Subject: 200 W servo motor for our drive range

Hello,

We make small drive components and want to add a 200 W AC servo motor with position feedback. Packaging and handling machine builders would bolt it to gearboxes and belt drives. We expect to build 60,000 a year.

It runs from our three-phase 200 V class amplifier, which gives 1.6 A continuously and 4.9 A at peak. We need 0.64 N m rated, 1.78 N m peak and speeds up to 5000 rpm. The shaft must take 245 N across the middle of its extension and 98 N along its axis, either way. Feedback is 10,000 counts a turn with index and commutation information, over a 5 V supply and one RS-485 pair.

The mounting is fixed: 60 mm square flange, pilot 50 h7 and 3 mm high, four 4.5 mm holes on a 70 mm circle. The shaft is 11 h6, ends 30 mm from the mounting face, and has a 4 x 4 x 18 key and an M4 thread in its end. Behind the face there is a 66 mm square tunnel, 90 mm deep and open on one side. On that side the fixed lead entries may reach 48 mm from the axis. Mass is at most 0.9 kg.

The short leads end in Mini-Universal MATE-N-LOK plugs, four-way for power and six-way for feedback. A pull, push or twist on a lead must not reach its joints.

Ambient is 0 to 40 °C. Protection is IP65 except at the shaft and plugs, and some customers will add a shaft seal. At rated torque on our black-anodised test plate, the winding must stay within class B, 130 °C.

Our factory cost aim is €48. Our blanking presses free one finished piece a stroke, and our moulds take two side slides at most.

Regards,
Product management, drives

# The design

**What the brief asks of the motor**

- Rated torque needs 0.64 / 1.6 = 0.40 N m/A. Peak needs 1.78 / 4.9 = 0.36 N m/A.
- The side load acts 15 mm ahead of the mounting face. With bearing centres at 9.1 and 55 mm behind it, the rear bearing carries 245 x 24.1 / 45.9 = 129 N and the front one 374 N.
- Heat has to leave through the frame and flange, as there is no fan.

**Design decisions**

1. **A square body with relieved corners.** A round body has to stay under 63 mm to clear the 7 mm heads of the M4 mounting bolts. Round a 55 mm stator that leaves a wall under 4 mm, too thin for M3 housing screws. I use a 60 mm square with its corners cut back to 20 mm from the centre lines. The bolt heads clear it by 0.9 mm, and the eight lobes that remain hold the housing screws.

2. **An extruded frame between two die castings.** A single cast can needs 1.5° of draft, which over 45 mm is 1.2 mm a side, in a wall of only 2.5 mm. Milling from solid does not suit the cost aim. A 6063-T6 extrusion brings the outline and the screw voids with it. Its bores step from 54 to 55 to 56 mm toward the rear, so one chucking cuts the stator seat and both registers. Flange and rear bracket are A380.

3. **A 28 mm core with twelve slots and eight poles.** The tunnel would allow 10 mm more core. That adds 85 g of steel (1,100 mm² x 10 mm x 7.7 g/cm³) and 23 g of copper, which takes the motor past 0.9 kg. Rated torque at the rotor's 14.1 mm radius then asks for 0.64 / (2π x 0.0141² x 0.028) = 18 kPa of magnetic shear. Ferrite has about a third of neodymium's remanence and would need about three times the current, so the magnets are neodymium.

4. **A stator in two parts, star and yoke.** A one-piece stator is wound through open slot mouths, which waste winding room and cause cogging. Twelve loose teeth leave the bore's roundness to assembly. Here one punched star ties all the teeth by bridges 0.5 mm thick. Wound bobbins slide on from outside, and the yoke closes the ring. Each coil has 84 turns of 0.4 mm wire, and four coils in series make a phase. At 3.6 ohms cold the copper loses 3 x 1.6² x 3.6 x 1.4 = 39 W hot, so the bobbins are glass-filled PPS and resin fills the space round the coils.

5. **Two rows of magnets from one die.** Cogging repeats every 15° with 12 slots and 8 poles, so two rows set 7.5° apart oppose each other. The lamination's tab lies 3.75° off a pole, and the rear half of the core goes on turned over. This gives the offset without a second die or skewed magnets, which serves the cost aim. At 5000 rpm each 2.73 g magnet pulls outward with 9.4 N. The row puts 12 N of tension into a glass-fibre band of 1.37 mm², or 9 MPa.

6. **Fixed bearing at the rear, floating bearing at the front.** With the front bearing fixed, steel and aluminium would grow apart by about 0.04 mm over 46 mm and 70 K, and the encoder's gap would change. The rear 6000 is therefore held between a lip and a screwed retainer. The front 6002 floats against a 50 N wave washer. At 374 N and a dynamic rating of about 5.6 kN, the 6002 has a calculated life near 18,500 h at 3000 rpm and 11,200 h at 5000; the brief names no life. The shaft is C45; its 11 mm neck sees 245 x 9.5 / 131 mm³ = 18 MPa in bending.

7. **An optical encoder that can be turned into line.** A resolver needs excitation and analogue wires, and the harness has only a supply and one data pair. A glass disc with 2500 lines gives 10,000 counts. At 14.5 mm radius the lines are 36 µm apart, so the disc sits on a turned hub. Tabs and dowels bring commutation within 2.5° of the magnets. The encoder base then turns 4° each way for final setting.

8. **Lead entries that take the force themselves.** A ferrule is crimped on each jacket. Its oblong rim takes pull and twist. A keeper in the power block and two posts under the encoder cap take a push. A ring-shaped board joins the 24 coil ends, which saves hand wiring, and its tongue carries the phases out to the power lead.

9. **Two kinds of gasket.** The cover has a screw near each corner, so 1.5 mm fluororubber squeezed to 1.15 mm suits it. Block and cap have only two screws each, well ahead of their rear rims, and solid rubber would lift those rims. They get 2 mm silicone sponge, also closed to 1.15 mm against solid stops. The pilot has an empty 28 mm seat for the optional shaft seal.

**Making, at 60,000 a year**

- Flange, bracket: die-cast, then turned and drilled.
- Frame: extruded, sawn, bored, milled, tapped, anodised.
- Shaft: turned, milled, ground on its fits.
- Star, yoke and rotor laminations: blanked from 0.5 mm M400-50A. One piece a stroke means a separate strip for each.
- Bobbins, encoder base: PPS-GF40. Emitter holder, cover, block, keeper, cap: glass-filled PBT. The bobbin needs two slides; no other mould needs more than one.
- Hub, balance rings: turned 6061-T6.
- Bearing retainer: blanked steel, zinc plated.
- Cover gasket, sponge gaskets, phase separators, label: die-cut; the separators are then folded. Bushes and terminal seal: moulded fluororubber.
- Boards: FR4.
- Bought: bearings, magnets, code disc, emitter, connectors, ferrules, screws.

**Building it round the rotor**

1. Stack the star, slide on the wound bobbins, close with the yoke and solder the connection board.
2. Shrink the stator into the hot frame along its dowel, fit terminal seal and earth stud, and cast the resin.
3. Press both core halves and the balance rings onto the shaft. Glue and band the magnets, balance, and press on the front bearing.
4. Add wave washer and flange, guide the framed stator over the rotor and screw up the flange.
5. Press on the rear bearing, already in its bracket, by its inner ring, with the shaft standing in the nest. No ball carries the pressing force.
6. Fit encoder base, detector, disc and main board. Drive the shaft, turn the base into line and lock it through slots in the board.
7. Plug in the encoder lead, then fit cover and cap. Solder the power lead, fix its earth lug and close the block. Add plugs, key and label.

For service, slack in the encoder's cores lets the cover stand 40 mm off with its plug still mated.

**Check against the brief**

- Rated torque: to be tested. The estimate is 0.65 N m at 1.6 A, which is hardly any margin. The bobbins have room for 92 turns, which would give about 0.71 N m.
- Peak torque: to be tested; estimate 1.9 N m at 4.9 A.
- 5000 rpm: to be tested with the amplifier. The generated voltage is about 0.406 / √3 x 524 = 123 V between phases.
- Shaft loads: met by calculation. The neck's 18 MPa, even trebled for notches, is 54 against the 250 or so that C45 endures in rotating bending. The retainer takes the inward push, 148 N with the wave washer's 50 N, or 49 N on each M2.5 screw, which bears about 1 kN, and the lip the outward pull.
- Feedback: the disc gives 2500 x 4 = 10,000 counts, index and commutation, but the boards' chips are not in the model yet and must be chosen and added. At 40 °C ambient they must stand 110 °C on the detector board and 90 °C on the main board. The message protocol must be agreed with your amplifier team.
- Flange, pilot, shaft, key and plugs: met as drawn, at 60 mm square with four 4.5 mm holes on 70, 50 h7 x 3, 11 h6 x 30 with M4, 4 x 4 x 18, and four and six ways.
- Room: met, at 79.9 of 90 mm deep over the cover's screw heads, about 60 of 66 mm square, and 43.1 of 48 mm to the top of the power block.
- Mass: met at 0.80 of 0.9 kg.
- Lead forces: to be tested.
- IP65: to be tested. The shaft stays open until a seal is fitted.
- Class B: to be tested. The winding is estimated at 128 °C, and at 130 °C in its hottest place, so a heat run decides it. With 92 turns the copper would lose about 8% less at rated torque.
- Cost: not costed, so the €48 stays open until the parts are priced. The extruded frame, the single rotor die and the connection board serve it.
- Tooling limits: met, at one piece a stroke and two slides. Separate strips waste steel that a nested die would use.

The weakest point is the glue line at the tooth tips. It is drawn at 0.05 mm; at 0.1 mm the motor would need more than the amplifier's 1.6 A for rated torque, and the winding runs about 12 °C hotter by estimate, which is past class B. The final test therefore measures each motor's generated voltage. That only sorts motors: before release the coils must go to 92 turns, which means 135 V at 5000 rpm, and the two dies must be shown to keep the line under 0.1 mm. The motor has no temperature sensor, so overload protection rests with the amplifier, whose limit must be set for this winding.

design.py (build123d, millimetres) builds the pieces and their assembly, and ends with product, the parts list, where each made piece names the folder of its shop programs. Its other words: bodies: what moves as one, the first standing still; joins: how the copies of a body hold; joints: a tree, each at 0 in the pose drawn; cables: drawn only; order: each copy with the way it comes from, and how far; show: about six seconds of the product at work; stands: false if it is held, hung or bolted down; mounted: what a wall, door or bench holds; in_place: wound, tied or threaded where it sits; carries: the load of its use; yearly: how many are made in a year; spec: the ratings, loads, sizes and flows of such a product; drives: what moves each axis; tools: tool points with their payload; tolerances: datums, sizes and fits that matter, by piece. Part 1 of 3:

FILE: design.py
"""200 W AC servo motor: 60 mm flange, 12 slots, 8 poles, optical encoder."""
import math

from build123d import *

# A name that ends in _AT is a station: millimetres behind the mounting face.
# Pieces on the motor's axis have z toward the rear and y toward the leads.

# Section of the body
SIDE = 60
LOBE = 20  # centre line to the wall of a corner relief
RELIEF_R, LOBE_R = 5.5, 2.8
SCREW_OUT, SCREW_ALONG = 26.2, 16.8  # a screw in each of the eight lobes
FRAME_AT, BRACKET_AT, COVER_AT, BACK_AT = 8, 53, 57.5, 77.5
M3_CLEAR, M25_CLEAR, TAPPING_CLEAR, TAPPING_PILOT = 3.4, 2.9, 2.5, 1.8
LEAD_IN = 0.4
CAST_DRAFT, CORE_DRAFT, MOULD_DRAFT = 1.5, 3, 1
GASKET_T, GASKET_GAP, GASKET_WEB = 1.5, 1.15, 3.1  # free, squeezed, least width
SPONGE_T = 2  # free, under block and cap: their rear rims overhang the screws, and solid rubber would lift them
DOWEL_D, DOWEL_L, DOWEL_SLOT, DOWEL_CLEAR = 2, 4, 2.1, 0.1  # ISO 2338: one clocks the stator, one the encoder's hub

# Flange: 60 mm servo face, pilot 50 h7, four M4 bolts on 70
FLANGE_T, FLANGE_R, FLANGE_EDGE = 6.5, 4.5, 0.5
PILOT_D, PILOT_H = 50, 3
BOLT_CIRCLE, BOLT_HOLE = 70, 4.5
POCKET_W, POCKET_DEPTH = 6.4, 3.4
SEAL_D, SEAL_AT, SHAFT_PASSAGE = 28, 1.5, 18.5  # seat of the optional oil seal
FRONT_SPIGOT_D, FRONT_SPIGOT_H = 54, 2.5
FRONT_BOSS_D, FRONT_BOSS_AT, FLANGE_ROOM_D, FLANGE_FLOOR_AT = 37, 13, 49, 1.2
FLANGE_RIBS, FLANGE_RIB_T, FLANGE_RIB_AT = 4, 2, 7
REGISTER_PLAY = 0.02

# Frame
GROOVES, GROOVE_FROM, GROOVE_PITCH, GROOVE_R, GROOVE_DEPTH = 6, 12, 1, 0.4, 0.22  # on both sides
REAR_SPIGOT_D, REAR_SPIGOT_ID, REAR_SPIGOT_H = 56, 54, 2
FRAME_THREAD, FRAME_DRILL, FRAME_VOID = 7, 9, 3.2
WIRE_WAY_W, WIRE_WAY_AT, WIRE_WAY_R, WAY_SQUEEZE = 17, 49, 2, 0.2
STATOR_DOWEL_AT, YOKE_GROOVE_R = 41.5, 26.7

# Bearings 6002 and 6000: bore, outside, width, inner ring's outside
FRONT_BEARING, REAR_BEARING = (15, 32, 9, 20.4), (10, 26, 8, 15.1)
WAVE_OD, WAVE_ID, WAVE_T, WAVE_H = 31.6, 26.4, 0.4, 1.6
WAVE_AT, REAR_BEARING_AT = 3, 51
FRONT_BEARING_AT = WAVE_AT + WAVE_H
FLOAT_PLAY = 0.02

# Rear bracket and bearing retainer
BRACKET_FLOOR_AT, REAR_BOSS_D, REAR_BOSS_AT, LIP_D = 55, 30, 49.8, 22
RETAINER_AT = REAR_BEARING_AT + REAR_BEARING[2]
PLATFORM_D, PLATFORM_AT = 44, RETAINER_AT - 0.15  # the bearing stands proud by more than its width may lack; the retainer's ears bend down by this when tightened
RETAINER_T, RETAINER_OD, RETAINER_ID, RETAINER_EAR = 1.2, 30, 22.5, 3.3
RETAINER_SCREW_R, RETAINER_ANGLES = 17, (90, 210, 330)

# Stator: hot, the shaft gives 0.65 N m at 1.6 A and 1.9 N m at 4.9 A; 3.6 ohms a phase at 20 C. At rated torque in air of 40 C, on the rated plate, the copper loses 38 W;
# the winding then reaches 128 C, the frame and the detector 110 and the encoder's main board 90
SLOTS, LAMINATIONS, SHEET = 12, 56, 0.5
CORE_AT, STACK = 17.5, LAMINATIONS * SHEET
STATOR_D, STATOR_BORE, SHRINK_FIT = 55, 29, 0.1  # 0.06 to 0.16 within the tolerances; the frame outgrows the yoke by 0.05 at 100 C
TOOTH_W, SHOE_R, SHOE_W, BRIDGE_R, BRIDGE_ANGLE = 3.8, 15.3, 4.4, 15.05, 4.5
YOKE_R, TOOTH_TIP_R, PUNCH_R, TOOTH_PLAY = 24.8, 25.5, 0.3, 0.05  # the glue line round a tooth's tip, which takes up what the two dies scatter
BOBBIN_WALL, BOBBIN_PLAY, STACK_PLAY = 0.8, 0.08, 0.2
WINDOW_R, CHEEK_ROOT_R = 0.3, 0.2  # inside corners: the window's clear the tooth's edges, and the wire lies in the cheeks'
INNER_CHEEK_H, OUTER_CHEEK_H, SLOT_GAP = 16.6, 18.4, 0.2  # from the middle of the stack; from the middle of the slot
LUG_W, LUG_R, STANDOFF_W, STANDOFF_H = 9, 26.5, 2, 18.9
GATE_GROOVE_R, GATE_GROOVE_W, GATE_GROOVE_H = 25.9, 2, 16.2
PIN_D, PIN_R, PIN_PITCH, PIN_FROM, PIN_L = 0.8, 24.9, 6.4, 15.4, 5
PIN_WAIST_D, PIN_WAIST_FROM, PIN_WAIST_L = 0.55, 0.8, 1
WIRE_D, TURNS = 0.4, 84  # the bobbin has room for 92 with their enamel
SEPARATOR_T, SEPARATOR_L, SEPARATOR_R, SEPARATOR_PLAY = 0.125, 34, 0.15, 0.02
SEPARATOR_LIPS = 1.8, 2.1  # under the bobbin's inner and outer cheek
RESIN_BORE, RESIN_CAP_OD, RESIN_CAP_ID, RESIN_EASE = 30, 53.4, 32, 6
RESIN_BORE_H, RESIN_H, RESIN_CAP_H = 17, 18.7, 21.5  # from the middle of the stack
LINK_BOARD_OD, LINK_BOARD_ID, BOARD_T, PIN_HOLE = 52.6, 33, 1, 1.05
LINK_BOARD_AT = CORE_AT + STACK / 2 + STANDOFF_H
TONGUE_W, TONGUE_Y, PHASE_PAD_Y, PHASE_PITCH, PHASE_HOLE = 14, 36.2, 34.2, 5, 1.4

# Rotor
POLES, SKEW = 8, 7.5
ROTOR_BORE, ROTOR_CORE_D, ROTOR_FIT, RIB_W, RIB_H = 15, 22, 0.045, 0.8, 0.5  # the punched bore is 0.01 to 0.08 tight
ROTOR_SLOT_W, ROTOR_SLOT_DEPTH, TAB_PLAY = 2.5, 0.8, 0.1
MAGNET_T, MAGNET_EDGE, MAGNET_PLAY, BAND_T = 3, 2.9, 0.3, 0.1
ROW_L = STACK / 2
MAGNET_L = ROW_L - MAGNET_PLAY
BALANCE_D, BALANCE_BORE, BALANCE_T, BALANCE_CHAMFER = 26, ROTOR_BORE, 2, 0.3
ROTOR_AT = CORE_AT - BALANCE_T

# Shaft: 11 h6 with key 4 x 4 (DIN 6885) and M4 end
SHAFT_D, TIP_AT, TIP_CHAMFER = 11, -30, 0.5
NECK_AT, NECK_R, SEAL_LAND_D, SEAL_LAND_AT, JOURNAL_AT = -5.5, 3, 14, -2.8, 1
COLLAR_D, REAR_SHOULDER_D, HUB_SEAT_D, TAIL_AT = 18, 13, 7, 63
JOURNAL_FIT, KEY_FIT = 0.004, 0.027  # the middle of k5 and of P9
KEY_W, KEY_L, KEYWAY_DEPTH, KEY_AT, KEY_ANGLE = 4, 18, 2.5, -29.5, 35
TIP_THREAD, TIP_DRILL, TAIL_THREAD, TAIL_DRILL = 8, 11, 8.5, 10.5

# Encoder
HUB_D, HUB_FLANGE_D, HUB_FLANGE_T, HUB_TOP_AT, HUB_PLAY = 13, 20, 1.2, 65.8, 0.01
HUB_DOWEL_AT, TAIL_SLOT_R, DISC_LAND_D, DISC_GLUE = 61.1, 2.5, 13.6, 0.2
DISC_D, DISC_BORE, DISC_T, DISC_AT, TRACK_R = 33, 12, 1, 64.3, 14.5
BASE_D, BASE_AT, BASE_FLOOR_AT, BASE_STEP_AT, BASE_TOP_AT = 48, 58, 60.5, 60.9, 61.8
BASE_HOLE, BASE_ROOM_D, BASE_SWING = 16, 42, 4
ENCODER_SCREW_R, POST_D, POST_ANGLES, POST_HOLE = 19.6, 4.6, (55, 125, 235, 305), 6.8
HOLDER_WALL, HOLDER_AT, MAIN_BOARD_AT, MAIN_BOARD_D, DRIVER_SLOT = 1.2, 61.1, 71.2, 47, 4.8  # a PH1 driver's shank is 4.5
POST_AT = MAIN_BOARD_AT - HOLDER_WALL
DETECTOR_W, DETECTOR_Y, DETECTOR_R, DETECTOR_T = 16.6, 10.6, 22, 1
PEG_D, PEG_X, PEG_Y = 1.5, 6.3, 12.6
SEAT_PLAY = 0.06  # a side, where a moulding locates
STRIP_PINS, STRIP_PITCH, STRIP_Y, STRIP_PIN, STRIP_HOLE = 9, 1.27, 20.2, 0.4, 0.65
STRIP_W, STRIP_BAR, STRIP_SOCKET_H, STRIP_ENTRY, STRIP_TAIL = 2.1, 2.5, 4.3, 3.4, 0.6
STRIP_CONTACT_W, STRIP_FUNNEL = 0.8, 0.5
STRIP_SIGNALS = ["W", "V", "U", "GND", "VCC", "LED", "A", "B", "Z"]
LED_D, LED_L, LED_RIM_D, LED_RIM_T, LED_PITCH, LED_HOLE = 4.7, 4.9, 5.4, 0.3, 2.54, 0.7  # TO-46 can
LED_TAB_W, LED_TAB_R, LED_TAB_ANGLE, LED_TAB_PLAY = 1, 3.7, 225, 0.4  # the can's index tab, beside pin 1; the play takes the largest tab of TO-46
LENS_D, LENS_H, LED_STANDOFF = 4, 1, 0.3
SOCKET_W, SOCKET_L, SOCKET_H, SOCKET_Y, SOCKET_WAYS = 11.25, 6.1, 2, 18.6, 5  # Molex Pico-Lock
SOCKET_PITCH, PLUG_HEAD_L = 1.5, 1.4

# Encoder cover
COVER_WALL, COVER_DRAFT, COVER_EDGE_R = 2, 0.8, 1
COVER_INSIDE_R, COVER_CORNER_R = COVER_WALL / 2, 1.5  # inside: between back and sides, and between the sides
HEAD_ROOM_R, HEAD_ROOM_AT, FOOT_R = 3.5, 62, 2.8
HEAD_WALL_R, BOSS_WALL_R, LOBE_CORE_D, LOBE_CORE_AT = 5, 4.4, 4.2, 74.5
PAD_Y, PLUG_WAY_W, PLUG_WAY_L, PLUG_WAY_AT = 30.2, 13, 4.8, 71
REST_T, REST_GAP, REST_L, REST_AT = 1.3, 3.4, 4.2, 66.3
LABEL_W, LABEL_H, LABEL_T, LABEL_AT = 17.6, 23.6, 0.1, 67.7

# Power lead block
BLOCK_W, BLOCK_TOP_W, BLOCK_H, BLOCK_EAVE, BLOCK_WALL = 34, 30, 11.9, 5, 2
BLOCK_AT, BLOCK_L, BLOCK_TOP_L, BLOCK_TAIL_H = 23.5, 33, 23.8, 6.1
BLOCK_SCREW_X, BLOCK_SCREW_AT, BLOCK_POCKET_W, BLOCK_SEAT_H = 12.4, 36.5, 5.6, 4.5
BLOCK_FOOT_W, BLOCK_INSIDE_R, BUSH_CORNER_R = 4.6, BLOCK_WALL / 2, 0.3
POWER_D, POWER_H, CORE_D = 6.5, 5.1, 1.9
KEEPER_W, KEEPER_T, KEEPER_PLAY, BLOCK_RIB_T = 15, 1.8, 0.1, 1.1
EARTH_X, EARTH_AT, EARTH_LUG_T, EARTH_WASHER_T = 10.5, 45.5, 0.7, 0.4
EARTH_SEAT_D, EARTH_SEAT_DEPTH, EARTH_STUD_L, EARTH_STUD_OUT = 7, 0.3, 8, 4.2

# Encoder lead cap
CAP_W, CAP_AT, CAP_L, CAP_WALL = 28, 59.5, 17.2, 1.5
CAP_RIDGE, CAP_H, CAP_FRONT_SLOPE, CAP_REAR_SLOPE, CAP_BEVEL = 10, 9.5, 25, 32, 1
CAP_SCREW_X, CAP_SCREW_AT, CAP_SEAT_H, CAP_BOSS_H, CAP_POCKET_D = 8.5, 65, 6.1, 4.3, 4.7
SIGNAL_D, SIGNAL_AT, SIGNAL_CORE_D = 6, 64.8, 0.9
BUSH_WALL, BUSH_RIM_T, BUSH_SQUEEZE = 1, 1, 0.4
FERRULE_T, FERRULE_L, FERRULE_RIM_T = 0.4, 3.5, 0.6
RIM_OVER_W, RIM_OVER_H = 3.8, 2.4  # the rims of bush and ferrule, over their lead

# Plugs: Mini-Universal MATE-N-LOK
PLUG_PITCH, PLUG_RIM, PLUG_BODY_L, PLUG_NOSE_L, PLUG_SILO, CONTACT_D, CONTACT_L = 4.14, 0.76, 12.7, 11, 3.6, 2.4, 16

ON = (Align.CENTER, Align.CENTER, Align.MIN)
UNDER = (Align.CENTER, Align.CENTER, Align.MAX)


def tan(degrees):
    return math.tan(math.radians(degrees))


def turned(x, y, degrees):
    a = math.radians(degrees)
    return x * math.cos(a) - y * math.sin(a), x * math.sin(a) + y * math.cos(a)


QUARTERS = (0, 90, 180, 270)
FRAME_SCREWS = [turned(SCREW_OUT, SCREW_ALONG, a) for a in QUARTERS]
COVER_SCREWS = [turned(SCREW_OUT, -SCREW_ALONG, a) for a in QUARTERS]
RETAINER_SCREWS = [turned(RETAINER_SCREW_R, 0, a) for a in RETAINER_ANGLES]
BASE_SCREWS = [(ENCODER_SCREW_R, 0), (-ENCODER_SCREW_R, 0)]
POSTS = [turned(ENCODER_SCREW_R, 0, a) for a in POST_ANGLES]
PEGS = [(-PEG_X, -PEG_Y), (PEG_X, -PEG_Y)]
STRIP_SPOTS = [((k - (STRIP_PINS - 1) / 2) * STRIP_PITCH, -STRIP_Y) for k in range(STRIP_PINS)]
TEETH = [90 + k * 360 / SLOTS for k in range(SLOTS)]
COIL_PINS = [turned(PIN_R, side * PIN_PITCH / 2, a) for a in TEETH for side in (-1, 1)]
HALF_SLOT = 180 / SLOTS
PHASE_PADS = [(k * PHASE_PITCH, PHASE_PAD_Y) for k in (0, 1, -1)]  # U, V, W
BOLTS = [turned(BOLT_CIRCLE / 2, 0, 45 + a) for a in QUARTERS]


def at(z):
    return Plane.XY.offset(z)


def walls(builder):
    return builder.faces().filter_by(lambda face: abs(face.normal_at().Z) < 0.01)


# ---------------------------------------------------------------- housing

def body_section(inset=0):
    """The 60 square with its corners relieved for the mounting bolts."""
    half, lobe = SIDE / 2 - inset, LOBE - inset
    with BuildSketch() as section:
        Rectangle(2 * half, 2 * lobe)
        Rectangle(2 * lobe, 2 * half)
        fillet([v for v in section.vertices() if max(abs(v.X), abs(v.Y)) < half - 1], RELIEF_R + inset)
        fillet([v for v in section.vertices() if abs(abs(v.X) + abs(v.Y) - half - lobe) < 0.01], LOBE_R - inset)
    return section.sketch


def lobe_ends(screws, radius):
    """For each screw, the end of its lobe and `radius` of room behind it."""
    with BuildSketch() as ends:
        for x, y in screws:
            with Locations((x + math.copysign(4, x), y + math.copysign(4, y))):
                RectangleRounded(2 * radius + 8, 2 * radius + 8, radius)
    return ends.sketch


def make_flange():
    bore = FRONT_BEARING[1] + FLOAT_PLAY
    spigot, spigot_end = (FRONT_SPIGOT_D - REGISTER_PLAY) / 2, FRAME_AT + FRONT_SPIGOT_H
    with BuildPart() as flange:
        with BuildSketch(at(FLANGE_T)):
            RectangleRounded(SIDE, SIDE, FLANGE_R)
        extrude(amount=-FLANGE_T, taper=CAST_DRAFT)
        chamfer(flange.faces().sort_by(Axis.Z)[0].edges(), FLANGE_EDGE)
        with BuildSketch(at(FLANGE_T)):
            add(body_section())
        extrude(amount=FRAME_AT - FLANGE_T)
        with BuildSketch(Plane.XZ):  # pilot and spigot
            Polygon((0, -PILOT_H), (PILOT_D / 2 - LEAD_IN, -PILOT_H), (PILOT_D / 2, LEAD_IN - PILOT_H), (PILOT_D / 2, FRAME_AT), (spigot, FRAME_AT),
                    (spigot, spigot_end - LEAD_IN), (spigot - LEAD_IN, spigot_end), (FRONT_BOSS_D / 2, spigot_end), (FRONT_BOSS_D / 2, FRONT_BOSS_AT), (0, FRONT_BOSS_AT), align=None)
        revolve(axis=Axis.Z)
        lean = (spigot_end - FLANGE_FLOOR_AT) * tan(CORE_DRAFT)
        with BuildPart(mode=Mode.SUBTRACT):  # cored room round the bearing boss, with its ribs
            with BuildSketch(Plane.XZ) as room:
                Polygon((FRONT_BOSS_D / 2 + lean, FLANGE_FLOOR_AT), (FLANGE_ROOM_D / 2 - lean, FLANGE_FLOOR_AT), (FLANGE_ROOM_D / 2, spigot_end),
                        (FLANGE_ROOM_D / 2, FRONT_BOSS_AT), (FRONT_BOSS_D / 2 - 0.2, FRONT_BOSS_AT), align=None)
                fillet(room.vertices().group_by(Axis.Y)[0], 1.2)
            revolve(axis=Axis.Z)
            with BuildSketch(at(FLANGE_RIB_AT)):
                with PolarLocations((FRONT_BOSS_D + FLANGE_ROOM_D) / 4, FLANGE_RIBS):
                    Rectangle(10, FLANGE_RIB_T)
            extrude(amount=-FLANGE_RIB_AT, taper=-CORE_DRAFT, mode=Mode.SUBTRACT)
        with BuildSketch(Plane.XZ):  # seal seat, shaft passage and bearing bore
            Polygon((0, -PILOT_H), (SEAL_D / 2 + LEAD_IN, -PILOT_H), (SEAL_D / 2, LEAD_IN - PILOT_H), (SEAL_D / 2, SEAL_AT), (SHAFT_PASSAGE / 2, SEAL_AT), (SHAFT_PASSAGE / 2, WAVE_AT),
                    (bore / 2, WAVE_AT), (bore / 2, FRONT_BOSS_AT - LEAD_IN), (bore / 2 + LEAD_IN, FRONT_BOSS_AT), (0, FRONT_BOSS_AT), align=None)
        revolve(axis=Axis.Z, mode=Mode.SUBTRACT)
        with BuildSketch(at(POCKET_DEPTH)):  # screw pockets, open to the side
            for a in QUARTERS:
                with Locations(turned(SCREW_OUT + 3, SCREW_ALONG, a)):
                    SlotCenterToCenter(6, POCKET_W, rotation=a)
        extrude(amount=-POCKET_DEPTH, taper=-CORE_DRAFT, mode=Mode.SUBTRACT)
        with Locations(*FRAME_SCREWS):
            Hole(M3_CLEAR / 2)
        with Locations(*[Plane(origin=(x, y, 0), z_dir=(0, 0, -1)) for x, y in BOLTS]):
            CounterSinkHole(BOLT_HOLE / 2, BOLT_HOLE / 2 + FLANGE_EDGE, FRAME_AT, 90)
    return flange.part


def frame_section():
    """The extruded outline, with its fine grooves and the voids that take the cover screws' tips."""
    with BuildSketch() as section:
        add(body_section())
        with Locations(*[(sx * (SIDE / 2 + GROOVE_R - GROOVE_DEPTH), sy * (GROOVE_FROM + k * GROOVE_PITCH)) for sx in (-1, 1) for sy in (-1, 1) for k in range(GROOVES)]):
            Circle(GROOVE_R, mode=Mode.SUBTRACT)
        with Locations(*COVER_SCREWS):
            Circle(FRAME_VOID / 2, mode=Mode.SUBTRACT)
    return section.sketch


REGISTER_AT = BRACKET_AT - REAR_SPIGOT_H - 0.3
SEAT_END_AT = REGISTER_AT - 0.8
FRAME_TOP_HOLES = [(-BLOCK_SCREW_X, BLOCK_SCREW_AT, 2.5), (BLOCK_SCREW_X, BLOCK_SCREW_AT, 2.5), (-EARTH_X, EARTH_AT, 3), (0, STATOR_DOWEL_AT, DOWEL_D)]


def frame_bore():
    """Radius and station of the front register, the stator's shoulder and seat, and the rear register"""
    front, seat, rear = FRONT_SPIGOT_D / 2, STATOR_D / 2, REAR_SPIGOT_D / 2
    return [(front + 0.3, FRAME_AT), (front, FRAME_AT + 0.3), (front, CORE_AT), (seat, CORE_AT), (seat, SEAT_END_AT), (rear, REGISTER_AT), (rear, BRACKET_AT - 0.3), (rear + 0.3, BRACKET_AT)]


def make_frame():
    with BuildPart() as frame:
        with BuildSketch(at(FRAME_AT)):
            add(frame_section())
        extrude(amount=BRACKET_AT - FRAME_AT)
        with BuildSketch(Plane.XZ):
            Polygon((0, FRAME_AT), *frame_bore(), (0, BRACKET_AT), align=None)
        revolve(axis=Axis.Z, mode=Mode.SUBTRACT)
        with Locations(*[Plane(origin=(x, y, station), z_dir=(0, 0, way)) for station, way in ((FRAME_AT, -1), (BRACKET_AT, 1)) for x, y in FRAME_SCREWS]):
            Cylinder(3 / 2, FRAME_THREAD, align=UNDER, mode=Mode.SUBTRACT)
            Cylinder(2.5 / 2, FRAME_DRILL, align=UNDER, mode=Mode.SUBTRACT)
        top = Plane.XZ.offset(-SIDE / 2)
        with BuildSketch(top):  # way for the connection board's tongue, threads for the block and the earth, the dowel's hole
            with Locations((0, WIRE_WAY_AT + 5)):
                RectangleRounded(WIRE_WAY_W, 10, WIRE_WAY_R)
            for x, station, d in FRAME_TOP_HOLES:
                with Locations((x, station)):
                    Circle(d / 2)
        extrude(amount=8, mode=Mode.SUBTRACT)
        with BuildSketch(top):  # the earth's seat, which stays bare in the anodising
            with Locations((-EARTH_X, EARTH_AT)):
                Circle(EARTH_SEAT_D / 2)
        extrude(amount=EARTH_SEAT_DEPTH, mode=Mode.SUBTRACT)
    return frame.part


SPIGOT_GAP_W = WIRE_WAY_W + 1


def bracket_blank():
    spigot, spigot_at = (REAR_SPIGOT_D - REGISTER_PLAY) / 2, BRACKET_AT - REAR_SPIGOT_H
    with BuildPart() as blank:
        with BuildSketch(at(BRACKET_AT)):
            add(body_section())
        extrude(amount=COVER_AT - BRACKET_AT)
        draft(walls(blank), at(BRACKET_AT), CAST_DRAFT)
        with BuildSketch(Plane.XZ):  # spigot, bearing boss and the encoder's platform
            Polygon((0, REAR_BOSS_AT), (REAR_BOSS_D / 2, REAR_BOSS_AT), (REAR_BOSS_D / 2, spigot_at), (spigot - 0.3, spigot_at), (spigot, spigot_at + 0.3), (spigot, BRACKET_AT),
                    (PLATFORM_D / 2, BRACKET_AT), (PLATFORM_D / 2, PLATFORM_AT - 0.3), (PLATFORM_D / 2 - 0.3, PLATFORM_AT), (0, PLATFORM_AT), align=None)
        revolve(axis=Axis.Z)
        with BuildSketch(Plane.XZ) as room:  # room for the connection board
            Polygon((REAR_BOSS_D / 2 - 0.4, REAR_BOSS_AT), (REAR_SPIGOT_ID / 2, REAR_BOSS_AT), (REAR_SPIGOT_ID / 2, spigot_at), (REAR_SPIGOT_ID / 2 - 0.3, BRACKET_FLOOR_AT), (REAR_BOSS_D / 2, BRACKET_FLOOR_AT), align=None)
            fillet(room.vertices().group_by(Axis.Y)[-1], 0.8)
        revolve(axis=Axis.Z, mode=Mode.SUBTRACT)
        with Locations((0, SIDE / 2 - 3, BRACKET_AT)):  # the terminal seal crosses the spigot here
            Box(SPIGOT_GAP_W, 6, REAR_SPIGOT_H, align=UNDER, mode=Mode.SUBTRACT)
    return blank.part


def make_rear_bracket():
    bore = REAR_BEARING[1] / 2
    with BuildPart() as bracket:
        add(bracket_blank())
        with BuildSketch(Plane.XZ):  # bearing seat and lip
            Polygon((0, REAR_BOSS_AT), (LIP_D / 2, REAR_BOSS_AT), (LIP_D / 2, REAR_BEARING_AT), (bore, REAR_BEARING_AT), (bore, PLATFORM_AT - LEAD_IN), (bore + LEAD_IN, PLATFORM_AT), (0, PLATFORM_AT), align=None)
        revolve(axis=Axis.Z, mode=Mode.SUBTRACT)
        for spots, d in ((FRAME_SCREWS, M3_CLEAR), (COVER_SCREWS, 3), (RETAINER_SCREWS + BASE_SCREWS, 2.5)):
            with BuildSketch(at(PLATFORM_AT)):
                with Locations(*spots):
                    Circle(d / 2)
            extrude(amount=BRACKET_AT - PLATFORM_AT, mode=Mode.SUBTRACT)
    return bracket.part


def retainer_outline():
    with BuildSketch() as outline:
        Circle(RETAINER_OD / 2)
        for a in RETAINER_ANGLES:
            with Locations(turned(RETAINER_SCREW_R / 2, 0, a)):
                SlotCenterToCenter(RETAINER_SCREW_R, 2 * RETAINER_EAR, rotation=a)
        fillet([v for v in outline.vertices() if abs(math.hypot(v.X, v.Y) - RETAINER_OD / 2) < 0.01], 2)
    return outline.sketch


def make_bearing_retainer():
    with BuildPart() as retainer:
        with BuildSketch():
            add(retainer_outline())
            Circle(RETAINER_ID / 2, mode=Mode.SUBTRACT)
            with Locations(*RETAINER_SCREWS):
                Circle(M25_CLEAR / 2, mode=Mode.SUBTRACT)
        extrude(amount=RETAINER_T)
    return retainer.part


# ---------------------------------------------------------------- stator

def star_corners():
    """Twelve teeth whose shoes are tied by thin bridges."""
    side = [turned(BRIDGE_R, 0, HALF_SLOT - BRIDGE_ANGLE), (SHOE_R, SHOE_W / 2), (SHOE_R, TOOTH_W / 2), (TOOTH_TIP_R, TOOTH_W / 2)]
    tooth = [(x, -y) for x, y in side] + side[::-1]
    return [turned(x, y, a) for a in TEETH for x, y in tooth]


def yoke_corners():
    """The yoke's twelve flats, each with a notch for its tooth."""
    half, floor = TOOTH_W / 2 + TOOTH_PLAY, TOOTH_TIP_R + TOOTH_PLAY
    flat = [(YOKE_R, -half), (floor, -half), (floor, half), (YOKE_R, half), (YOKE_R, YOKE_R * tan(HALF_SLOT))]
    return [turned(x, y, a) for a in TEETH for x, y in flat]


def make_star_lamination():
    with BuildPart() as star:
        with BuildSketch() as outline:
            Polygon(*star_corners(), align=None)
            fillet([v for v in outline.vertices() if math.hypot(v.X, v.Y) > YOKE_R], PUNCH_R)
            Circle(STATOR_BORE / 2, mode=Mode.SUBTRACT)
        extrude(amount=SHEET)
    return star.part


def make_yoke_lamination():
    with BuildPart() as yoke:
        with BuildSketch() as outline:
            Circle((STATOR_D + SHRINK_FIT) / 2)
            Polygon(*yoke_corners(), align=None, mode=Mode.SUBTRACT)
            fillet([v for v in outline.vertices() if math.isclose(math.hypot(v.X, v.Y), math.hypot(TOOTH_TIP_R + TOOTH_PLAY, TOOTH_W / 2 + TOOTH_PLAY))], PUNCH_R)
            with Locations((0, YOKE_GROOVE_R)):  # groove for the frame's dowel, behind a tooth
                RectangleRounded(DOWEL_SLOT, DOWEL_L, PUNCH_R, align=(Align.CENTER, Align.MIN), mode=Mode.SUBTRACT)
        extrude(amount=SHEET)
    return yoke.part


# A bobbin and its coil have x along the tooth and z along the stack, from its middle.
BOBBIN_IN, BOBBIN_OUT = SHOE_R + BOBBIN_PLAY, YOKE_R - SEPARATOR_T - 2 * SEPARATOR_PLAY
COIL_IN, COIL_OUT = BOBBIN_IN + BOBBIN_WALL, BOBBIN_OUT - BOBBIN_WALL
WINDOW_W, WINDOW_L = TOOTH_W + 2 * BOBBIN_PLAY, STACK + 2 * STACK_PLAY
BARREL_W, BARREL_L, BARREL_R = WINDOW_W + 2 * BOBBIN_WALL + 0.1, WINDOW_L + 2 * BOBBIN_WALL + 0.1, WINDOW_R + BOBBIN_WALL


def slot_width(x):
    """What one tooth's winding may take of the two slots beside it."""
    return 2 * (x * tan(HALF_SLOT) - SLOT_GAP)


def barrel_ends(builder):
    """The edges in which the bobbin's barrel meets its two cheeks."""
    return [edge for x in (COIL_IN, COIL_OUT) for face in builder.faces().filter_by(Plane.YZ).filter_by_position(Axis.X, x - 0.01, x + 0.01)
            for wire in face.inner_wires() for edge in wire.edges()]


def bobbin_blank():
    with BuildPart() as blank:
        with BuildSketch(Plane.YZ.offset(BOBBIN_IN)):
            RectangleRounded(slot_width(BOBBIN_IN), 2 * INNER_CHEEK_H, 1)
        extrude(amount=BOBBIN_WALL)
        with BuildSketch(Plane.YZ.offset(COIL_IN)):
            RectangleRounded(BARREL_W, BARREL_L, BARREL_R)
        extrude(amount=COIL_OUT - COIL_IN)
        with BuildSketch(Plane.YZ.offset(COIL_OUT)):
            RectangleRounded(slot_width(COIL_OUT), 2 * OUTER_CHEEK_H, 1)
        extrude(amount=BOBBIN_WALL)
        fillet(barrel_ends(blank), CHEEK_ROOT_R)
        with BuildSketch(at(OUTER_CHEEK_H)):  # terminal lug, over the yoke's end
            with Locations((BOBBIN_OUT, 0)):
                Rectangle(LUG_R, LUG_W, align=(Align.MIN, Align.CENTER))
            Circle(LUG_R, mode=Mode.INTERSECT)
        extrude(amount=WINDOW_L / 2 + 0.1 - OUTER_CHEEK_H)
        with Locations(((COIL_OUT + GATE_GROOVE_R) / 2, 0, OUTER_CHEEK_H)):  # the connection board's rest
            Box(GATE_GROOVE_R - COIL_OUT, STANDOFF_W, STANDOFF_H - OUTER_CHEEK_H, align=ON)
    return blank.part


def bobbin_window():
    with BuildPart() as window:
        with BuildSketch(Plane.YZ.offset(BOBBIN_IN)):
            RectangleRounded(WINDOW_W, WINDOW_L, WINDOW_R)
        extrude(amount=BOBBIN_OUT - BOBBIN_IN, taper=-0.5)
    return window.part


def bobbin_pins():
    return [Pos(PIN_R, side * PIN_PITCH / 2, PIN_FROM) * make_bobbin_pin() for side in (-1, 1)]


def make_bobbin():
    with BuildPart() as bobbin:
        add(bobbin_blank())
        add(bobbin_window(), mode=Mode.SUBTRACT)
        with Locations((GATE_GROOVE_R, 0, GATE_GROOVE_H)):  # the gate's vestige is sunk in this groove; the resin that runs in round it is not drawn
            Box(LUG_W, LUG_W, GATE_GROOVE_W, align=(Align.MIN, Align.CENTER, Align.CENTER), mode=Mode.SUBTRACT)
        add(bobbin_pins(), mode=Mode.SUBTRACT)
    return bobbin.part


def coil_envelope():
    with BuildPart() as envelope:
        build = (slot_width(COIL_IN) - BARREL_W) / 2
        with BuildSketch(Plane.YZ.offset(COIL_IN)):
            RectangleRounded(BARREL_W + 2 * build, BARREL_L + 2 * build, BARREL_R + build)
        extrude(amount=COIL_OUT - COIL_IN, taper=-HALF_SLOT)
    return envelope.part


def coil_tails():
    """Start and finish of the wire, led over the cheek and wrapped round the pins."""
    x, z = COIL_OUT - WIRE_D, OUTER_CHEEK_H + WIRE_D / 2 + 0.05
    with BuildPart() as tails:
        for y in (-PIN_PITCH / 2, PIN_PITCH / 2):
            with BuildLine() as tail:
                FilletPolyline((x, y, z - 2), (x, y, z), (PIN_R - PIN_D / 2 - 0.1, y, z), radius=WIRE_D / 1.5)
            with BuildSketch(Plane(origin=(x, y, z - 2))):
                Circle(WIRE_D / 2)
            sweep(path=tail.line)
            with BuildSketch(at(OUTER_CHEEK_H)):
                with Locations((PIN_R, y)):
                    Circle(PIN_D / 2 + WIRE_D)
                    Circle(PIN_D / 2, mode=Mode.SUBTRACT)
            extrude(amount=STANDOFF_H - OUTER_CHEEK_H)
    return tails.solids()


def make_coil():
    """The turns are drawn as one body"""
    with BuildPart() as coil:
        add(coil_envelope())
        with BuildSketch(Plane.YZ.offset(COIL_IN)):
            RectangleRounded(BARREL_W, BARREL_L, BARREL_R)
        extrude(amount=COIL_OUT - COIL_IN, mode=Mode.SUBTRACT)
        fillet(barrel_ends(coil), CHEEK_ROOT_R)
        add(coil_tails())
    return coil.part


def make_bobbin_pin():
    """Moulded into the bobbin, which grips its waist."""
    with BuildPart() as pin:
        Cylinder(PIN_D / 2, PIN_L, align=ON)
        chamfer(pin.edges().sort_by(Axis.Z)[-1], 0.15)
        with BuildSketch(at(PIN_WAIST_FROM)):
            Circle(PIN_D / 2)
            Circle(PIN_WAIST_D / 2, mode=Mode.SUBTRACT)
        extrude(amount=PIN_WAIST_L, mode=Mode.SUBTRACT)
    return pin.part


def separator_ends():
    """Along the middle of a slot: where the separator's back meets its inner and its outer lip."""
    return [x / math.cos(math.radians(HALF_SLOT)) - SEPARATOR_PLAY * tan(HALF_SLOT) for x in (BOBBIN_IN - SEPARATOR_PLAY - SEPARATOR_T, YOKE_R - SEPARATOR_PLAY)]


def make_phase_separator():
    """A channel of film over each side of a coil. Its back parts the phases; its lips pass under the bobbin's cheeks, so that 2.3 and more of creepage lie between copper and core."""
    (inner, outer), lean, t = separator_ends(), Vector(turned(0, 1, HALF_SLOT)), SEPARATOR_T
    across = Vector(turned(t, 0, HALF_SLOT))
    tips = [Vector(y, 0) + lean * lip for y, lip in zip((inner, outer), SEPARATOR_LIPS)]
    outside = [Vector(inner, 0), Vector(outer, 0)]
    inside = [Vector(outer - t / tan(45 - HALF_SLOT / 2), t), Vector(inner + t * tan(45 - HALF_SLOT / 2), t)]
    with BuildPart() as separator:
        with BuildSketch(Plane.YZ) as section:
            Polygon(tips[0], *outside, tips[1], tips[1] - across, *inside, tips[0] + across, align=None)
            for corners, radius in ((outside, SEPARATOR_R + t), (inside, SEPARATOR_R)):
                fillet([section.vertices().sort_by_distance(corner)[0] for corner in corners], radius)
        extrude(amount=SEPARATOR_L / 2, both=True)
    return separator.part


def separator_places(tooth):
    side = Rot(0, 0, HALF_SLOT) * Plane(origin=(0, -SEPARATOR_PLAY, 0), x_dir=(0, 0, -1), z_dir=(0, -1, 0)).location
    return [Rot(0, 0, tooth) * Rot(over, 0, 0) * side for over in (0, 180)]


def connection_outline():
    """A ring on the bobbins' pins, and a tongue that takes the phases out through the frame into the lead block."""
    with BuildSketch() as outline:
        Circle(LINK_BOARD_OD / 2)
        Rectangle(TONGUE_W, TONGUE_Y, align=(Align.CENTER, Align.MIN))
        fillet([v for v in outline.vertices() if abs(abs(v.X) - TONGUE_W / 2) < 0.01], 1)
        Circle(LINK_BOARD_ID / 2, mode=Mode.SUBTRACT)
    return outline.sketch


def make_connection_board():
    with BuildPart() as board:
        with BuildSketch():
            add(connection_outline())
            for spots, d in ((COIL_PINS, PIN_HOLE), (PHASE_PADS, PHASE_HOLE)):
                with Locations(*spots):
                    Circle(d / 2, mode=Mode.SUBTRACT)
        extrude(amount=BOARD_T)
    return board.part


def make_terminal_seal():
    """Pushed over the tongue, it fills the frame's notch: it dams the resin and keeps the tongue off the metal. The bracket squeezes it."""
    with BuildPart() as seal:
        with BuildSketch(Plane.XZ.offset(-SIDE / 2)) as section:
            with Locations((0, WIRE_WAY_AT)):
                Rectangle(WIRE_WAY_W + WAY_SQUEEZE, BRACKET_AT + WAY_SQUEEZE - WIRE_WAY_AT, align=(Align.CENTER, Align.MIN))
            fillet(section.vertices().group_by(Axis.Y)[0], WIRE_WAY_R)
            with Locations((0, LINK_BOARD_AT + BOARD_T / 2)):
                Rectangle(TONGUE_W - WAY_SQUEEZE, BOARD_T - WAY_SQUEEZE, mode=Mode.SUBTRACT)
        extrude(amount=SIDE / 4)
        Cylinder(RESIN_CAP_OD / 2, COVER_AT, align=ON, mode=Mode.SUBTRACT)
    return seal.part


def make_stator_filling():
    """Cast under vacuum round the coils and the connection board, with the frame standing on its front end.
    A mandrel shuts the front register and forms the bore, a silicone ring in the rear register forms the cap; both are drawn out after curing."""
    inside, outside, middle = RESIN_BORE / 2, FRONT_SPIGOT_D / 2, CORE_AT + STACK / 2
    with BuildPart() as resin:
        with BuildSketch(Plane.XZ):
            Polygon((inside + RESIN_EASE, -RESIN_H), (outside, -RESIN_H), (outside, -STACK / 2), (STATOR_D / 2, -STACK / 2), (STATOR_D / 2, SEAT_END_AT - middle),
                    (RESIN_CAP_OD / 2 - 0.02, SEAT_END_AT - middle), (RESIN_CAP_OD / 2 - 0.1, RESIN_CAP_H), (RESIN_CAP_ID / 2 + 0.1, RESIN_CAP_H), (RESIN_CAP_ID / 2, RESIN_BORE_H + 0.5),
                    (inside, RESIN_BORE_H + 0.2), (inside, -RESIN_BORE_H), align=None)
        revolve(axis=Axis.Z)
        with BuildSketch():  # the core
            Circle(SIDE / 2)
            RegularPolygon(YOKE_R, SLOTS, major_radius=False, rotation=HALF_SLOT, mode=Mode.SUBTRACT)
            Polygon(*star_corners(), align=None)
        extrude(amount=STACK / 2, both=True, mode=Mode.SUBTRACT)
        with BuildSketch(at(STANDOFF_H)):
            add(connection_outline())
        extrude(amount=BOARD_T, mode=Mode.SUBTRACT)
        add(Pos(0, 0, -middle) * make_terminal_seal(), mode=Mode.SUBTRACT)
        winding, separator = bobbin_blank() + coil_envelope() + bobbin_pins() + coil_tails(), make_phase_separator()
        for tooth in TEETH:
            add([Rot(0, 0, tooth) * winding, *[place * separator for place in separator_places(tooth)]], mode=Mode.SUBTRACT)
    return max(resin.part.solids(), key=lambda solid: solid.volume)


# ---------------------------------------------------------------- rotor

def shaft_profile():
    """Radius and station of each corner, from the tip to the tail."""
    tip, land, journal, seat = SHAFT_D / 2, SEAL_LAND_D / 2, (FRONT_BEARING[0] + JOURNAL_FIT) / 2, (ROTOR_BORE + ROTOR_FIT) / 2
    rear, tail, collar, shoulder = (REAR_BEARING[0] + JOURNAL_FIT) / 2, (HUB_SEAT_D - HUB_PLAY) / 2, COLLAR_D / 2, REAR_SHOULDER_D / 2
    collar_at, seat_end, journal_end = FRONT_BEARING_AT + FRONT_BEARING[2], CORE_AT + STACK + BALANCE_T + 1.5, RETAINER_AT - 0.2
    return [(tip - TIP_CHAMFER, TIP_AT), (tip, TIP_AT + TIP_CHAMFER), (tip, NECK_AT), (land - LEAD_IN, SEAL_LAND_AT - LEAD_IN), (land, SEAL_LAND_AT), (land, JOURNAL_AT), (journal, JOURNAL_AT + 0.8),
            (journal, collar_at), (collar, collar_at), (collar, ROTOR_AT), (seat, ROTOR_AT), (seat, seat_end - 1), (shoulder, seat_end), (shoulder, REAR_BEARING_AT),
            (rear, REAR_BEARING_AT), (rear, journal_end - LEAD_IN), (rear - LEAD_IN, journal_end), (tail, journal_end), (tail, TAIL_AT - LEAD_IN), (tail - LEAD_IN, TAIL_AT)]


# In line with the keyway, slots for the rotor's tabs and the hub's dowel tie the disc's tracks to the magnets: width, floor, from, to
SHAFT_SLOTS = [(ROTOR_SLOT_W, ROTOR_BORE / 2 - ROTOR_SLOT_DEPTH, CORE_AT - 0.2, REAR_BEARING_AT - 1.5), (DOWEL_SLOT, TAIL_SLOT_R, HUB_DOWEL_AT - 0.5, TAIL_AT)]


def make_shaft():
    corners = shaft_profile()
    with BuildPart() as shaft:
        with BuildSketch(Plane.XZ):
            with BuildLine():
                Polyline((0, TIP_AT), *corners[:3])
                RadiusArc(corners[2], corners[3], NECK_R)
                Polyline(*corners[3:], (0, TAIL_AT), (0, TIP_AT))
            make_face()
        revolve(axis=Axis.Z)
        for station, way, d, core, thread, drill in ((TIP_AT, -1, 4, 3.3, TIP_THREAD, TIP_DRILL), (TAIL_AT, 1, 3, 2.5, TAIL_THREAD, TAIL_DRILL)):
            with Locations(Plane(origin=(0, 0, station), z_dir=(0, 0, way))):
                CounterSinkHole(d / 2, d / 2 + 0.3, thread, 90)
                Cylinder(core / 2, drill, align=UNDER, mode=Mode.SUBTRACT)
        with BuildSketch(Plane.XZ.offset(KEYWAY_DEPTH - SHAFT_D / 2)):  # keyway, open at the tip
            with Locations((0, KEY_AT)):
                SlotOverall(2 * KEY_L, KEY_W - KEY_FIT, rotation=90)
        extrude(amount=-KEYWAY_DEPTH, mode=Mode.SUBTRACT)
        for width, floor, start, stop in SHAFT_SLOTS:
            with BuildSketch(Plane.XZ.offset(-floor)):
                with Locations((0, (start + stop) / 2)):
                    SlotCenterToCenter(stop - start, width, rotation=90)
            extrude(amount=-ROTOR_BORE / 2, mode=Mode.SUBTRACT)
    return shaft.part


def make_key():
    with BuildPart() as key:
        with BuildSketch(Plane.XZ):
            SlotOverall(2 * KEY_L, KEY_W, rotation=90)
            split(bisect_by=Plane.XZ, keep=Keep.BOTTOM)
        extrude(amount=-KEY_W)
        chamfer(key.faces().sort_by(Axis.Y)[-1].edges(), 0.2)
    return key.part


def rotor_outline():
    with BuildSketch() as outline:
        Circle(ROTOR_CORE_D / 2)
        with PolarLocations(ROTOR_CORE_D / 2, POLES, 180 / POLES):  # ribs that space the magnets
            Rectangle(2 * RIB_H, RIB_W)
    return outline.sketch


def make_rotor_lamination():
    """Its tab lies half the skew off a pole: the rear core goes on turned over, which offsets the two rows of magnets."""
    with BuildPart() as lamination:
        with BuildSketch():
            add(rotor_outline())
            Circle(ROTOR_BORE / 2, mode=Mode.SUBTRACT)
            with PolarLocations(ROTOR_BORE / 2, 1, 90 + SKEW / 2):
                RectangleRounded(2 * (ROTOR_SLOT_DEPTH - TAB_PLAY), ROTOR_SLOT_W - TAB_PLAY, PUNCH_R)
        extrude(amount=SHEET)
    return lamination.part


def make_balance_ring():
    """One at each end holds the stack together; the spots that are drilled in them to balance each rotor are left out"""
    with BuildPart() as balance:
        Cylinder(BALANCE_D / 2, BALANCE_T, align=ON)
        Hole(BALANCE_BORE / 2)
        chamfer(balance.faces().sort_by(Axis.Z)[0].edges(), BALANCE_CHAMFER)
    return balance.part


def magnet_section():
    """An arc that is thick in the middle, for a smooth field."""
    r, side = ROTOR_CORE_D / 2, -RIB_W / 2 - 0.03
    foot = math.sqrt(r * r - side * side)
    (x0, y0), (x1, y1) = turned(foot, side, 180 / POLES), turned(foot + MAGNET_EDGE, side, 180 / POLES)
    with BuildSketch() as section:
        with BuildLine():
            ThreePointArc((x0, -y0), (r, 0), (x0, y0))
            Line((x0, y0), (x1, y1))
            ThreePointArc((x1, y1), (r + MAGNET_T, 0), (x1, -y1))
            Line((x1, -y1), (x0, -y0))
        make_face()
    return section.sketch


def make_magnet():
    with BuildPart() as magnet:
        extrude(magnet_section(), amount=MAGNET_L, dir=(0, 0, 1))
    return magnet.part


def make_magnet_band():
    with BuildPart() as band:
        with BuildSketch():
            Circle(ROTOR_CORE_D / 2 + MAGNET_T + BAND_T)
            Circle(ROTOR_CORE_D / 2 + MAGNET_EDGE - 0.1, mode=Mode.SUBTRACT)
            with PolarLocations(0, POLES):
                add(magnet_section(), mode=Mode.SUBTRACT)
        extrude(amount=MAGNET_L)
    return band.part


# ---------------------------------------------------------------- encoder

def hub_profile():
    """Radius and station of the hub's outside, from the bearing to the screw. The disc lies on a narrow land, with a bed of elastic glue round it and in its bore."""
    spigot, land, bed = DISC_BORE / 2 - DISC_GLUE, DISC_LAND_D / 2, DISC_AT - DISC_GLUE
    return [(HUB_D / 2, RETAINER_AT), (HUB_D / 2, DISC_AT - HUB_FLANGE_T), (HUB_FLANGE_D / 2, DISC_AT - HUB_FLANGE_T), (HUB_FLANGE_D / 2, bed),
            (land + 2 * DISC_GLUE, bed), (land, DISC_AT), (spigot, DISC_AT), (spigot, HUB_TOP_AT - 0.3), (spigot - 0.3, HUB_TOP_AT)]


HUB_BORE_AT = TAIL_AT + 0.8


def make_disc_hub():
    with BuildPart() as hub:
        with BuildSketch(Plane.XZ):
            Polygon(*hub_profile(), (M3_CLEAR / 2, HUB_TOP_AT), (M3_CLEAR / 2, HUB_BORE_AT), (HUB_SEAT_D / 2, HUB_BORE_AT),
                    (HUB_SEAT_D / 2, RETAINER_AT + 0.3), (HUB_SEAT_D / 2 + 0.3, RETAINER_AT), align=None)
        revolve(axis=Axis.Z)
        with BuildSketch(Plane.XZ):
            with Locations((0, HUB_DOWEL_AT)):
                Circle(DOWEL_D / 2)
        extrude(amount=-HUB_D, mode=Mode.SUBTRACT)
    return hub.part


def ring(outside, bore, height):
    with BuildPart() as part:
        Cylinder(outside / 2, height, align=ON)
        Hole(bore / 2)
    return part.part


def make_code_disc():
    return ring(DISC_D, DISC_BORE, DISC_T)


def swing_slots(spots, width):
    """Slots that let the encoder base turn while it is aligned with the magnets."""
    with BuildSketch() as slots:
        for x, y in spots:
            with Locations((x, y)):
                SlotCenterToCenter(2 * math.hypot(x, y) * tan(BASE_SWING), width, rotation=math.degrees(math.atan2(y, x)) + 90)
    return slots.sketch


HOLDER_BORE = BASE_D - 2 * HOLDER_WALL


def make_encoder_base():
    pilot, step = PLATFORM_D / 2 + SEAT_PLAY, HOLDER_BORE / 2 - 2 * SEAT_PLAY
    with BuildPart() as base:
        with BuildSketch(Plane.XZ):
            Polygon((BASE_HOLE / 2, BASE_FLOOR_AT), (BASE_ROOM_D / 2 - 0.1, BASE_FLOOR_AT), (BASE_ROOM_D / 2, PLATFORM_AT), (pilot, PLATFORM_AT), (pilot, BASE_AT), (BASE_D / 2, BASE_AT),
                    (BASE_D / 2 - 0.05, BASE_STEP_AT), (step, BASE_STEP_AT), (step, BASE_TOP_AT - 0.3), (step - 0.3, BASE_TOP_AT), (BASE_HOLE / 2, BASE_TOP_AT), align=None)
        revolve(axis=Axis.Z)
        with BuildSketch(at(PLATFORM_AT)):  # feet under the two screws
            with PolarLocations(ENCODER_SCREW_R + 2, 2):
                RectangleRounded(7 + 4, 7 + 2 * ENCODER_SCREW_R * tan(BASE_SWING), 3.5)
            Circle(BASE_ROOM_D / 2 + 0.5, mode=Mode.INTERSECT)
        extrude(amount=BASE_FLOOR_AT - PLATFORM_AT)
        with BuildSketch(at(BASE_TOP_AT)):
            with Locations(*POSTS):
                Circle(POST_D / 2)
        extrude(amount=POST_AT - BASE_TOP_AT, taper=MOULD_DRAFT)
        with Locations(*[(x, y, BASE_TOP_AT) for x, y in PEGS]):
            Cylinder(PEG_D / 2 - SEAT_PLAY, DETECTOR_T + 0.3, align=ON)
        with BuildSketch(at(POST_AT)):
            with Locations(*POSTS):
                Circle(TAPPING_PILOT / 2)
        extrude(amount=-POST_HOLE, taper=0.5, mode=Mode.SUBTRACT)
        with BuildSketch(at(BASE_STEP_AT)):  # seats of the screws, open to the rim
            with PolarLocations(ENCODER_SCREW_R + 2, 2):
                RectangleRounded(5.2 + 4, 5.2 + 2 * ENCODER_SCREW_R * tan(BASE_SWING), 2.6)
        extrude(amount=2, mode=Mode.SUBTRACT)
        with BuildSketch(at(BASE_TOP_AT)):  # screw slots, room for the retainer's screws and the pin strip's tails
            add(swing_slots(BASE_SCREWS, M25_CLEAR))
            add(swing_slots(RETAINER_SCREWS, 5.6))
            with Locations((0, -STRIP_Y)):
                SlotCenterToCenter((STRIP_PINS - 1) * STRIP_PITCH, 1.2)
        extrude(amount=PLATFORM_AT - BASE_TOP_AT, mode=Mode.SUBTRACT)
    return base.part


def emitter_tab(play=0):
    with BuildSketch() as tab:
        Rectangle(LED_TAB_R + play, LED_TAB_W + 2 * play, align=(Align.MIN, Align.CENTER), rotation=LED_TAB_ANGLE)
    return tab.sketch

def make_emitter_holder():
    lean = (MAIN_BOARD_AT - HOLDER_AT) * tan(COVER_DRAFT)
    with BuildPart() as holder:
        with BuildSketch(Plane.XZ):  # dust ring
            Polygon((HOLDER_BORE / 2, HOLDER_AT), (BASE_D / 2, HOLDER_AT), (BASE_D / 2 - lean, MAIN_BOARD_AT), (HOLDER_BORE / 2 - lean, MAIN_BOARD_AT), align=None)
        revolve(axis=Axis.Z)
        with BuildSketch(at(POST_AT)):  # tabs on the posts, and the emitter's shelf
            for a in POST_ANGLES:
                with Locations(turned(ENCODER_SCREW_R + 2, 0, a)):
                    SlotCenterToCenter(4, POST_D + 0.6, rotation=a)
            with Locations((0, -STRIP_Y)):
                RectangleRounded(STRIP_PINS * STRIP_PITCH + 6, 2 * (STRIP_Y - TRACK_R + 4.4), 3)
            Circle(HOLDER_BORE / 2 + 0.3, mode=Mode.INTERSECT)
        extrude(amount=HOLDER_WALL)
        with BuildSketch(at(POST_AT)):
            with Locations((0, -TRACK_R)):
                Circle(LED_D / 2 + HOLDER_WALL)
        extrude(amount=HOLDER_WALL + LENS_H - LED_STANDOFF - LED_L, taper=MOULD_DRAFT)
        with Locations((0, -TRACK_R, MAIN_BOARD_AT)):
            Cylinder(LED_RIM_D / 2 + 2 * SEAT_PLAY, LED_STANDOFF + LED_RIM_T, align=UNDER, mode=Mode.SUBTRACT)
            Cone(LED_D / 2 + SEAT_PLAY, LED_D / 2 + 2 * SEAT_PLAY, LED_L, align=UNDER, mode=Mode.SUBTRACT)
        with BuildSketch(at(MAIN_BOARD_AT)):  # notch for the emitter's tab
            with Locations((0, -TRACK_R)):
                add(emitter_tab(LED_TAB_PLAY))
        extrude(amount=-LED_STANDOFF - LED_RIM_T, mode=Mode.SUBTRACT)
        with BuildSketch(at(POST_AT)):
            with Locations(*POSTS):
                Circle(TAPPING_CLEAR / 2)
            with Locations((0, -STRIP_Y)):  # window for the pin socket
                RectangleRounded(STRIP_PINS * STRIP_PITCH + 0.6, STRIP_W + 0.6, 0.5)
        extrude(amount=HOLDER_WALL, mode=Mode.SUBTRACT)
    return holder.part


def detector_outline():
    with BuildSketch() as outline:
        with Locations((0, -DETECTOR_Y)):
            Rectangle(DETECTOR_W, DETECTOR_R, align=(Align.CENTER, Align.MAX))
        Circle(DETECTOR_R, mode=Mode.INTERSECT)
    return outline.sketch


def make_detector_board():
    with BuildPart() as board:
        with BuildSketch():
            add(detector_outline())
            with Locations(*PEGS):
                Circle(PEG_D / 2, mode=Mode.SUBTRACT)
            with Locations(*STRIP_SPOTS):
                Circle(STRIP_HOLE / 2, mode=Mode.SUBTRACT)
        extrude(amount=DETECTOR_T)
    return board.part


def main_board_outline():
    """A driver reaches the base's screws through the slots, wherever the base is turned."""
    with BuildSketch() as outline:
        Circle(MAIN_BOARD_D / 2)
        add(swing_slots(BASE_SCREWS, DRIVER_SLOT), mode=Mode.SUBTRACT)
    return outline.sketch


def make_encoder_board():
    with BuildPart() as board:
        with BuildSketch():
            add(main_board_outline())
            for spots, d in ((POSTS, TAPPING_CLEAR), (STRIP_SPOTS, STRIP_HOLE), ([(-LED_PITCH / 2, -TRACK_R), (LED_PITCH / 2, -TRACK_R)], LED_HOLE)):
                with Locations(*spots):
                    Circle(d / 2, mode=Mode.SUBTRACT)
        extrude(amount=BOARD_T)
    return board.part


def make_pin_strip():
    with BuildPart() as strip:
        Box(STRIP_PINS * STRIP_PITCH, STRIP_W, STRIP_BAR, align=ON)
        with Locations(*[(x, 0, -DETECTOR_T - STRIP_TAIL) for x, _ in STRIP_SPOTS]):
            Box(STRIP_PIN, STRIP_PIN, MAIN_BOARD_AT - STRIP_SOCKET_H + STRIP_ENTRY - BASE_TOP_AT + STRIP_TAIL, align=ON)
    return strip.part


def make_pin_socket():
    with BuildPart() as socket:
        Box(STRIP_PINS * STRIP_PITCH, STRIP_W, STRIP_SOCKET_H, align=UNDER)
        with GridLocations(STRIP_PITCH, 0, STRIP_PINS, 1):
            Box(STRIP_CONTACT_W, STRIP_CONTACT_W, STRIP_SOCKET_H - STRIP_FUNNEL, align=UNDER, mode=Mode.SUBTRACT)
        with Locations(*[(x, 0, -STRIP_SOCKET_H) for x, _ in STRIP_SPOTS]):
            Cone(0.55, 0.3, STRIP_FUNNEL, align=ON, mode=Mode.SUBTRACT)
    return socket.part


def make_socket_contact():
    with BuildPart() as contact:
        Box(STRIP_CONTACT_W, STRIP_CONTACT_W, STRIP_SOCKET_H - STRIP_FUNNEL, align=UNDER)
        Box(STRIP_PIN, STRIP_PIN, BOARD_T + STRIP_TAIL, align=ON)
        with Locations((0, 0, STRIP_FUNNEL - STRIP_SOCKET_H)):
            Box(STRIP_PIN - 0.02, STRIP_PIN - 0.02, STRIP_ENTRY, align=ON, mode=Mode.SUBTRACT)
    return contact.part


def make_emitter():
    """A point source behind a collimating lens: its spread of 1 degree blurs the 36 um lines by 15 um on the way to the detector."""
    with BuildPart() as led:
        with BuildSketch(Plane.XZ):
            with BuildLine():
                Polyline((0, -LED_L), (0, 0), (LED_RIM_D / 2, 0), (LED_RIM_D / 2, -LED_RIM_T), (LED_D / 2, -LED_RIM_T), (LED_D / 2, LENS_H - LED_L), (LENS_D / 2, LENS_H - LED_L))
                TangentArc((0, -LED_L), (LENS_D / 2, LENS_H - LED_L), tangent=(1, 0))
            make_face()
        revolve(axis=Axis.Z)
        extrude(emitter_tab(), amount=-LED_RIM_T)
        with GridLocations(LED_PITCH, 0, 2, 1):
            Cylinder(0.45 / 2, LED_STANDOFF + BOARD_T + 1, align=ON)
    return led.part


def make_board_socket():
    with BuildPart() as socket:
        Box(SOCKET_W, SOCKET_L, SOCKET_H, align=ON)
        with Locations((0, 1, SOCKET_H / 2)):
            Box(SOCKET_W - 2, SOCKET_L - 1, SOCKET_H - 0.6, mode=Mode.SUBTRACT)
    return socket.part


def make_board_plug():
    with BuildPart() as plug:
        with Locations((0, (SOCKET_L / 2 - 0.6) / 2, SOCKET_H / 2)):
            Box(SOCKET_W - 1.98, SOCKET_L / 2 + 0.6, SOCKET_H - 0.58)
        with Locations((0, (SOCKET_L + PLUG_HEAD_L) / 2, SOCKET_H / 2)):
            Box(SOCKET_W, PLUG_HEAD_L, SOCKET_H - 0.2)
    return plug.part


# ---------------------------------------------------------------- covers

RIM_AT = COVER_AT + GASKET_GAP
CAP_Y = PAD_Y + GASKET_GAP


def cover_room():
    with BuildPart() as room:
        with BuildSketch(at(RIM_AT)):
            add(body_section(COVER_WALL))
            add(lobe_ends(FRAME_SCREWS, HEAD_WALL_R), mode=Mode.SUBTRACT)
            add(lobe_ends(COVER_SCREWS, BOSS_WALL_R), mode=Mode.SUBTRACT)
            offset(amount=-COVER_CORNER_R)
            offset(amount=COVER_CORNER_R)
        extrude(amount=BACK_AT - COVER_WALL - RIM_AT)
        draft(walls(room), at(RIM_AT), COVER_DRAFT)
        fillet(room.faces().sort_by(Axis.Z)[-1].edges(), COVER_INSIDE_R)
    return room.part


def head_rooms():
    """Room in the cover's rim for the heads of the bracket's screws."""
    with BuildPart() as rooms:
        with BuildSketch(at(HEAD_ROOM_AT)):
            add(lobe_ends(FRAME_SCREWS, HEAD_ROOM_R - 0.2))
        extrude(amount=COVER_AT - HEAD_ROOM_AT, taper=-CORE_DRAFT)
    return rooms.part


def cover_window():
    """The encoder's plug passes the wide part, and its cores lie in the narrow one"""
    with BuildPart() as window:
        for station, width, length in ((PLUG_WAY_AT, PLUG_WAY_W, PLUG_WAY_L), ((REST_AT + PLUG_WAY_AT) / 2, REST_GAP - 0.2, PLUG_WAY_AT - REST_AT)):
            with BuildSketch(Plane.XZ.offset(-PAD_Y)):
                with Locations((0, station)):
                    RectangleRounded(width, length, 1)
            extrude(amount=COVER_WALL + 1, taper=CORE_DRAFT)
    return window.part


def lead_rests():
    """Two posts on the pad, on which the encoder lead's jacket and ferrule end, so that it can't be pushed in"""
    end = SIGNAL_EXIT.offset(-ferrule_depth(CAP_WALL))
    with BuildPart() as rests:
        with BuildSketch(Plane.XZ.offset(-PAD_Y)):
            with Locations(*[(side * (REST_GAP + REST_T) / 2, REST_AT) for side in (-1, 1)]):
                Rectangle(REST_T, REST_L)
        extrude(amount=-CAP_H, taper=MOULD_DRAFT)
        split(bisect_by=Plane(origin=(0, CAP_Y + end.origin.Z, CAP_AT + end.origin.Y), z_dir=(0, end.z_dir.Z, end.z_dir.Y)), keep=Keep.BOTTOM)
    return rests.solids()
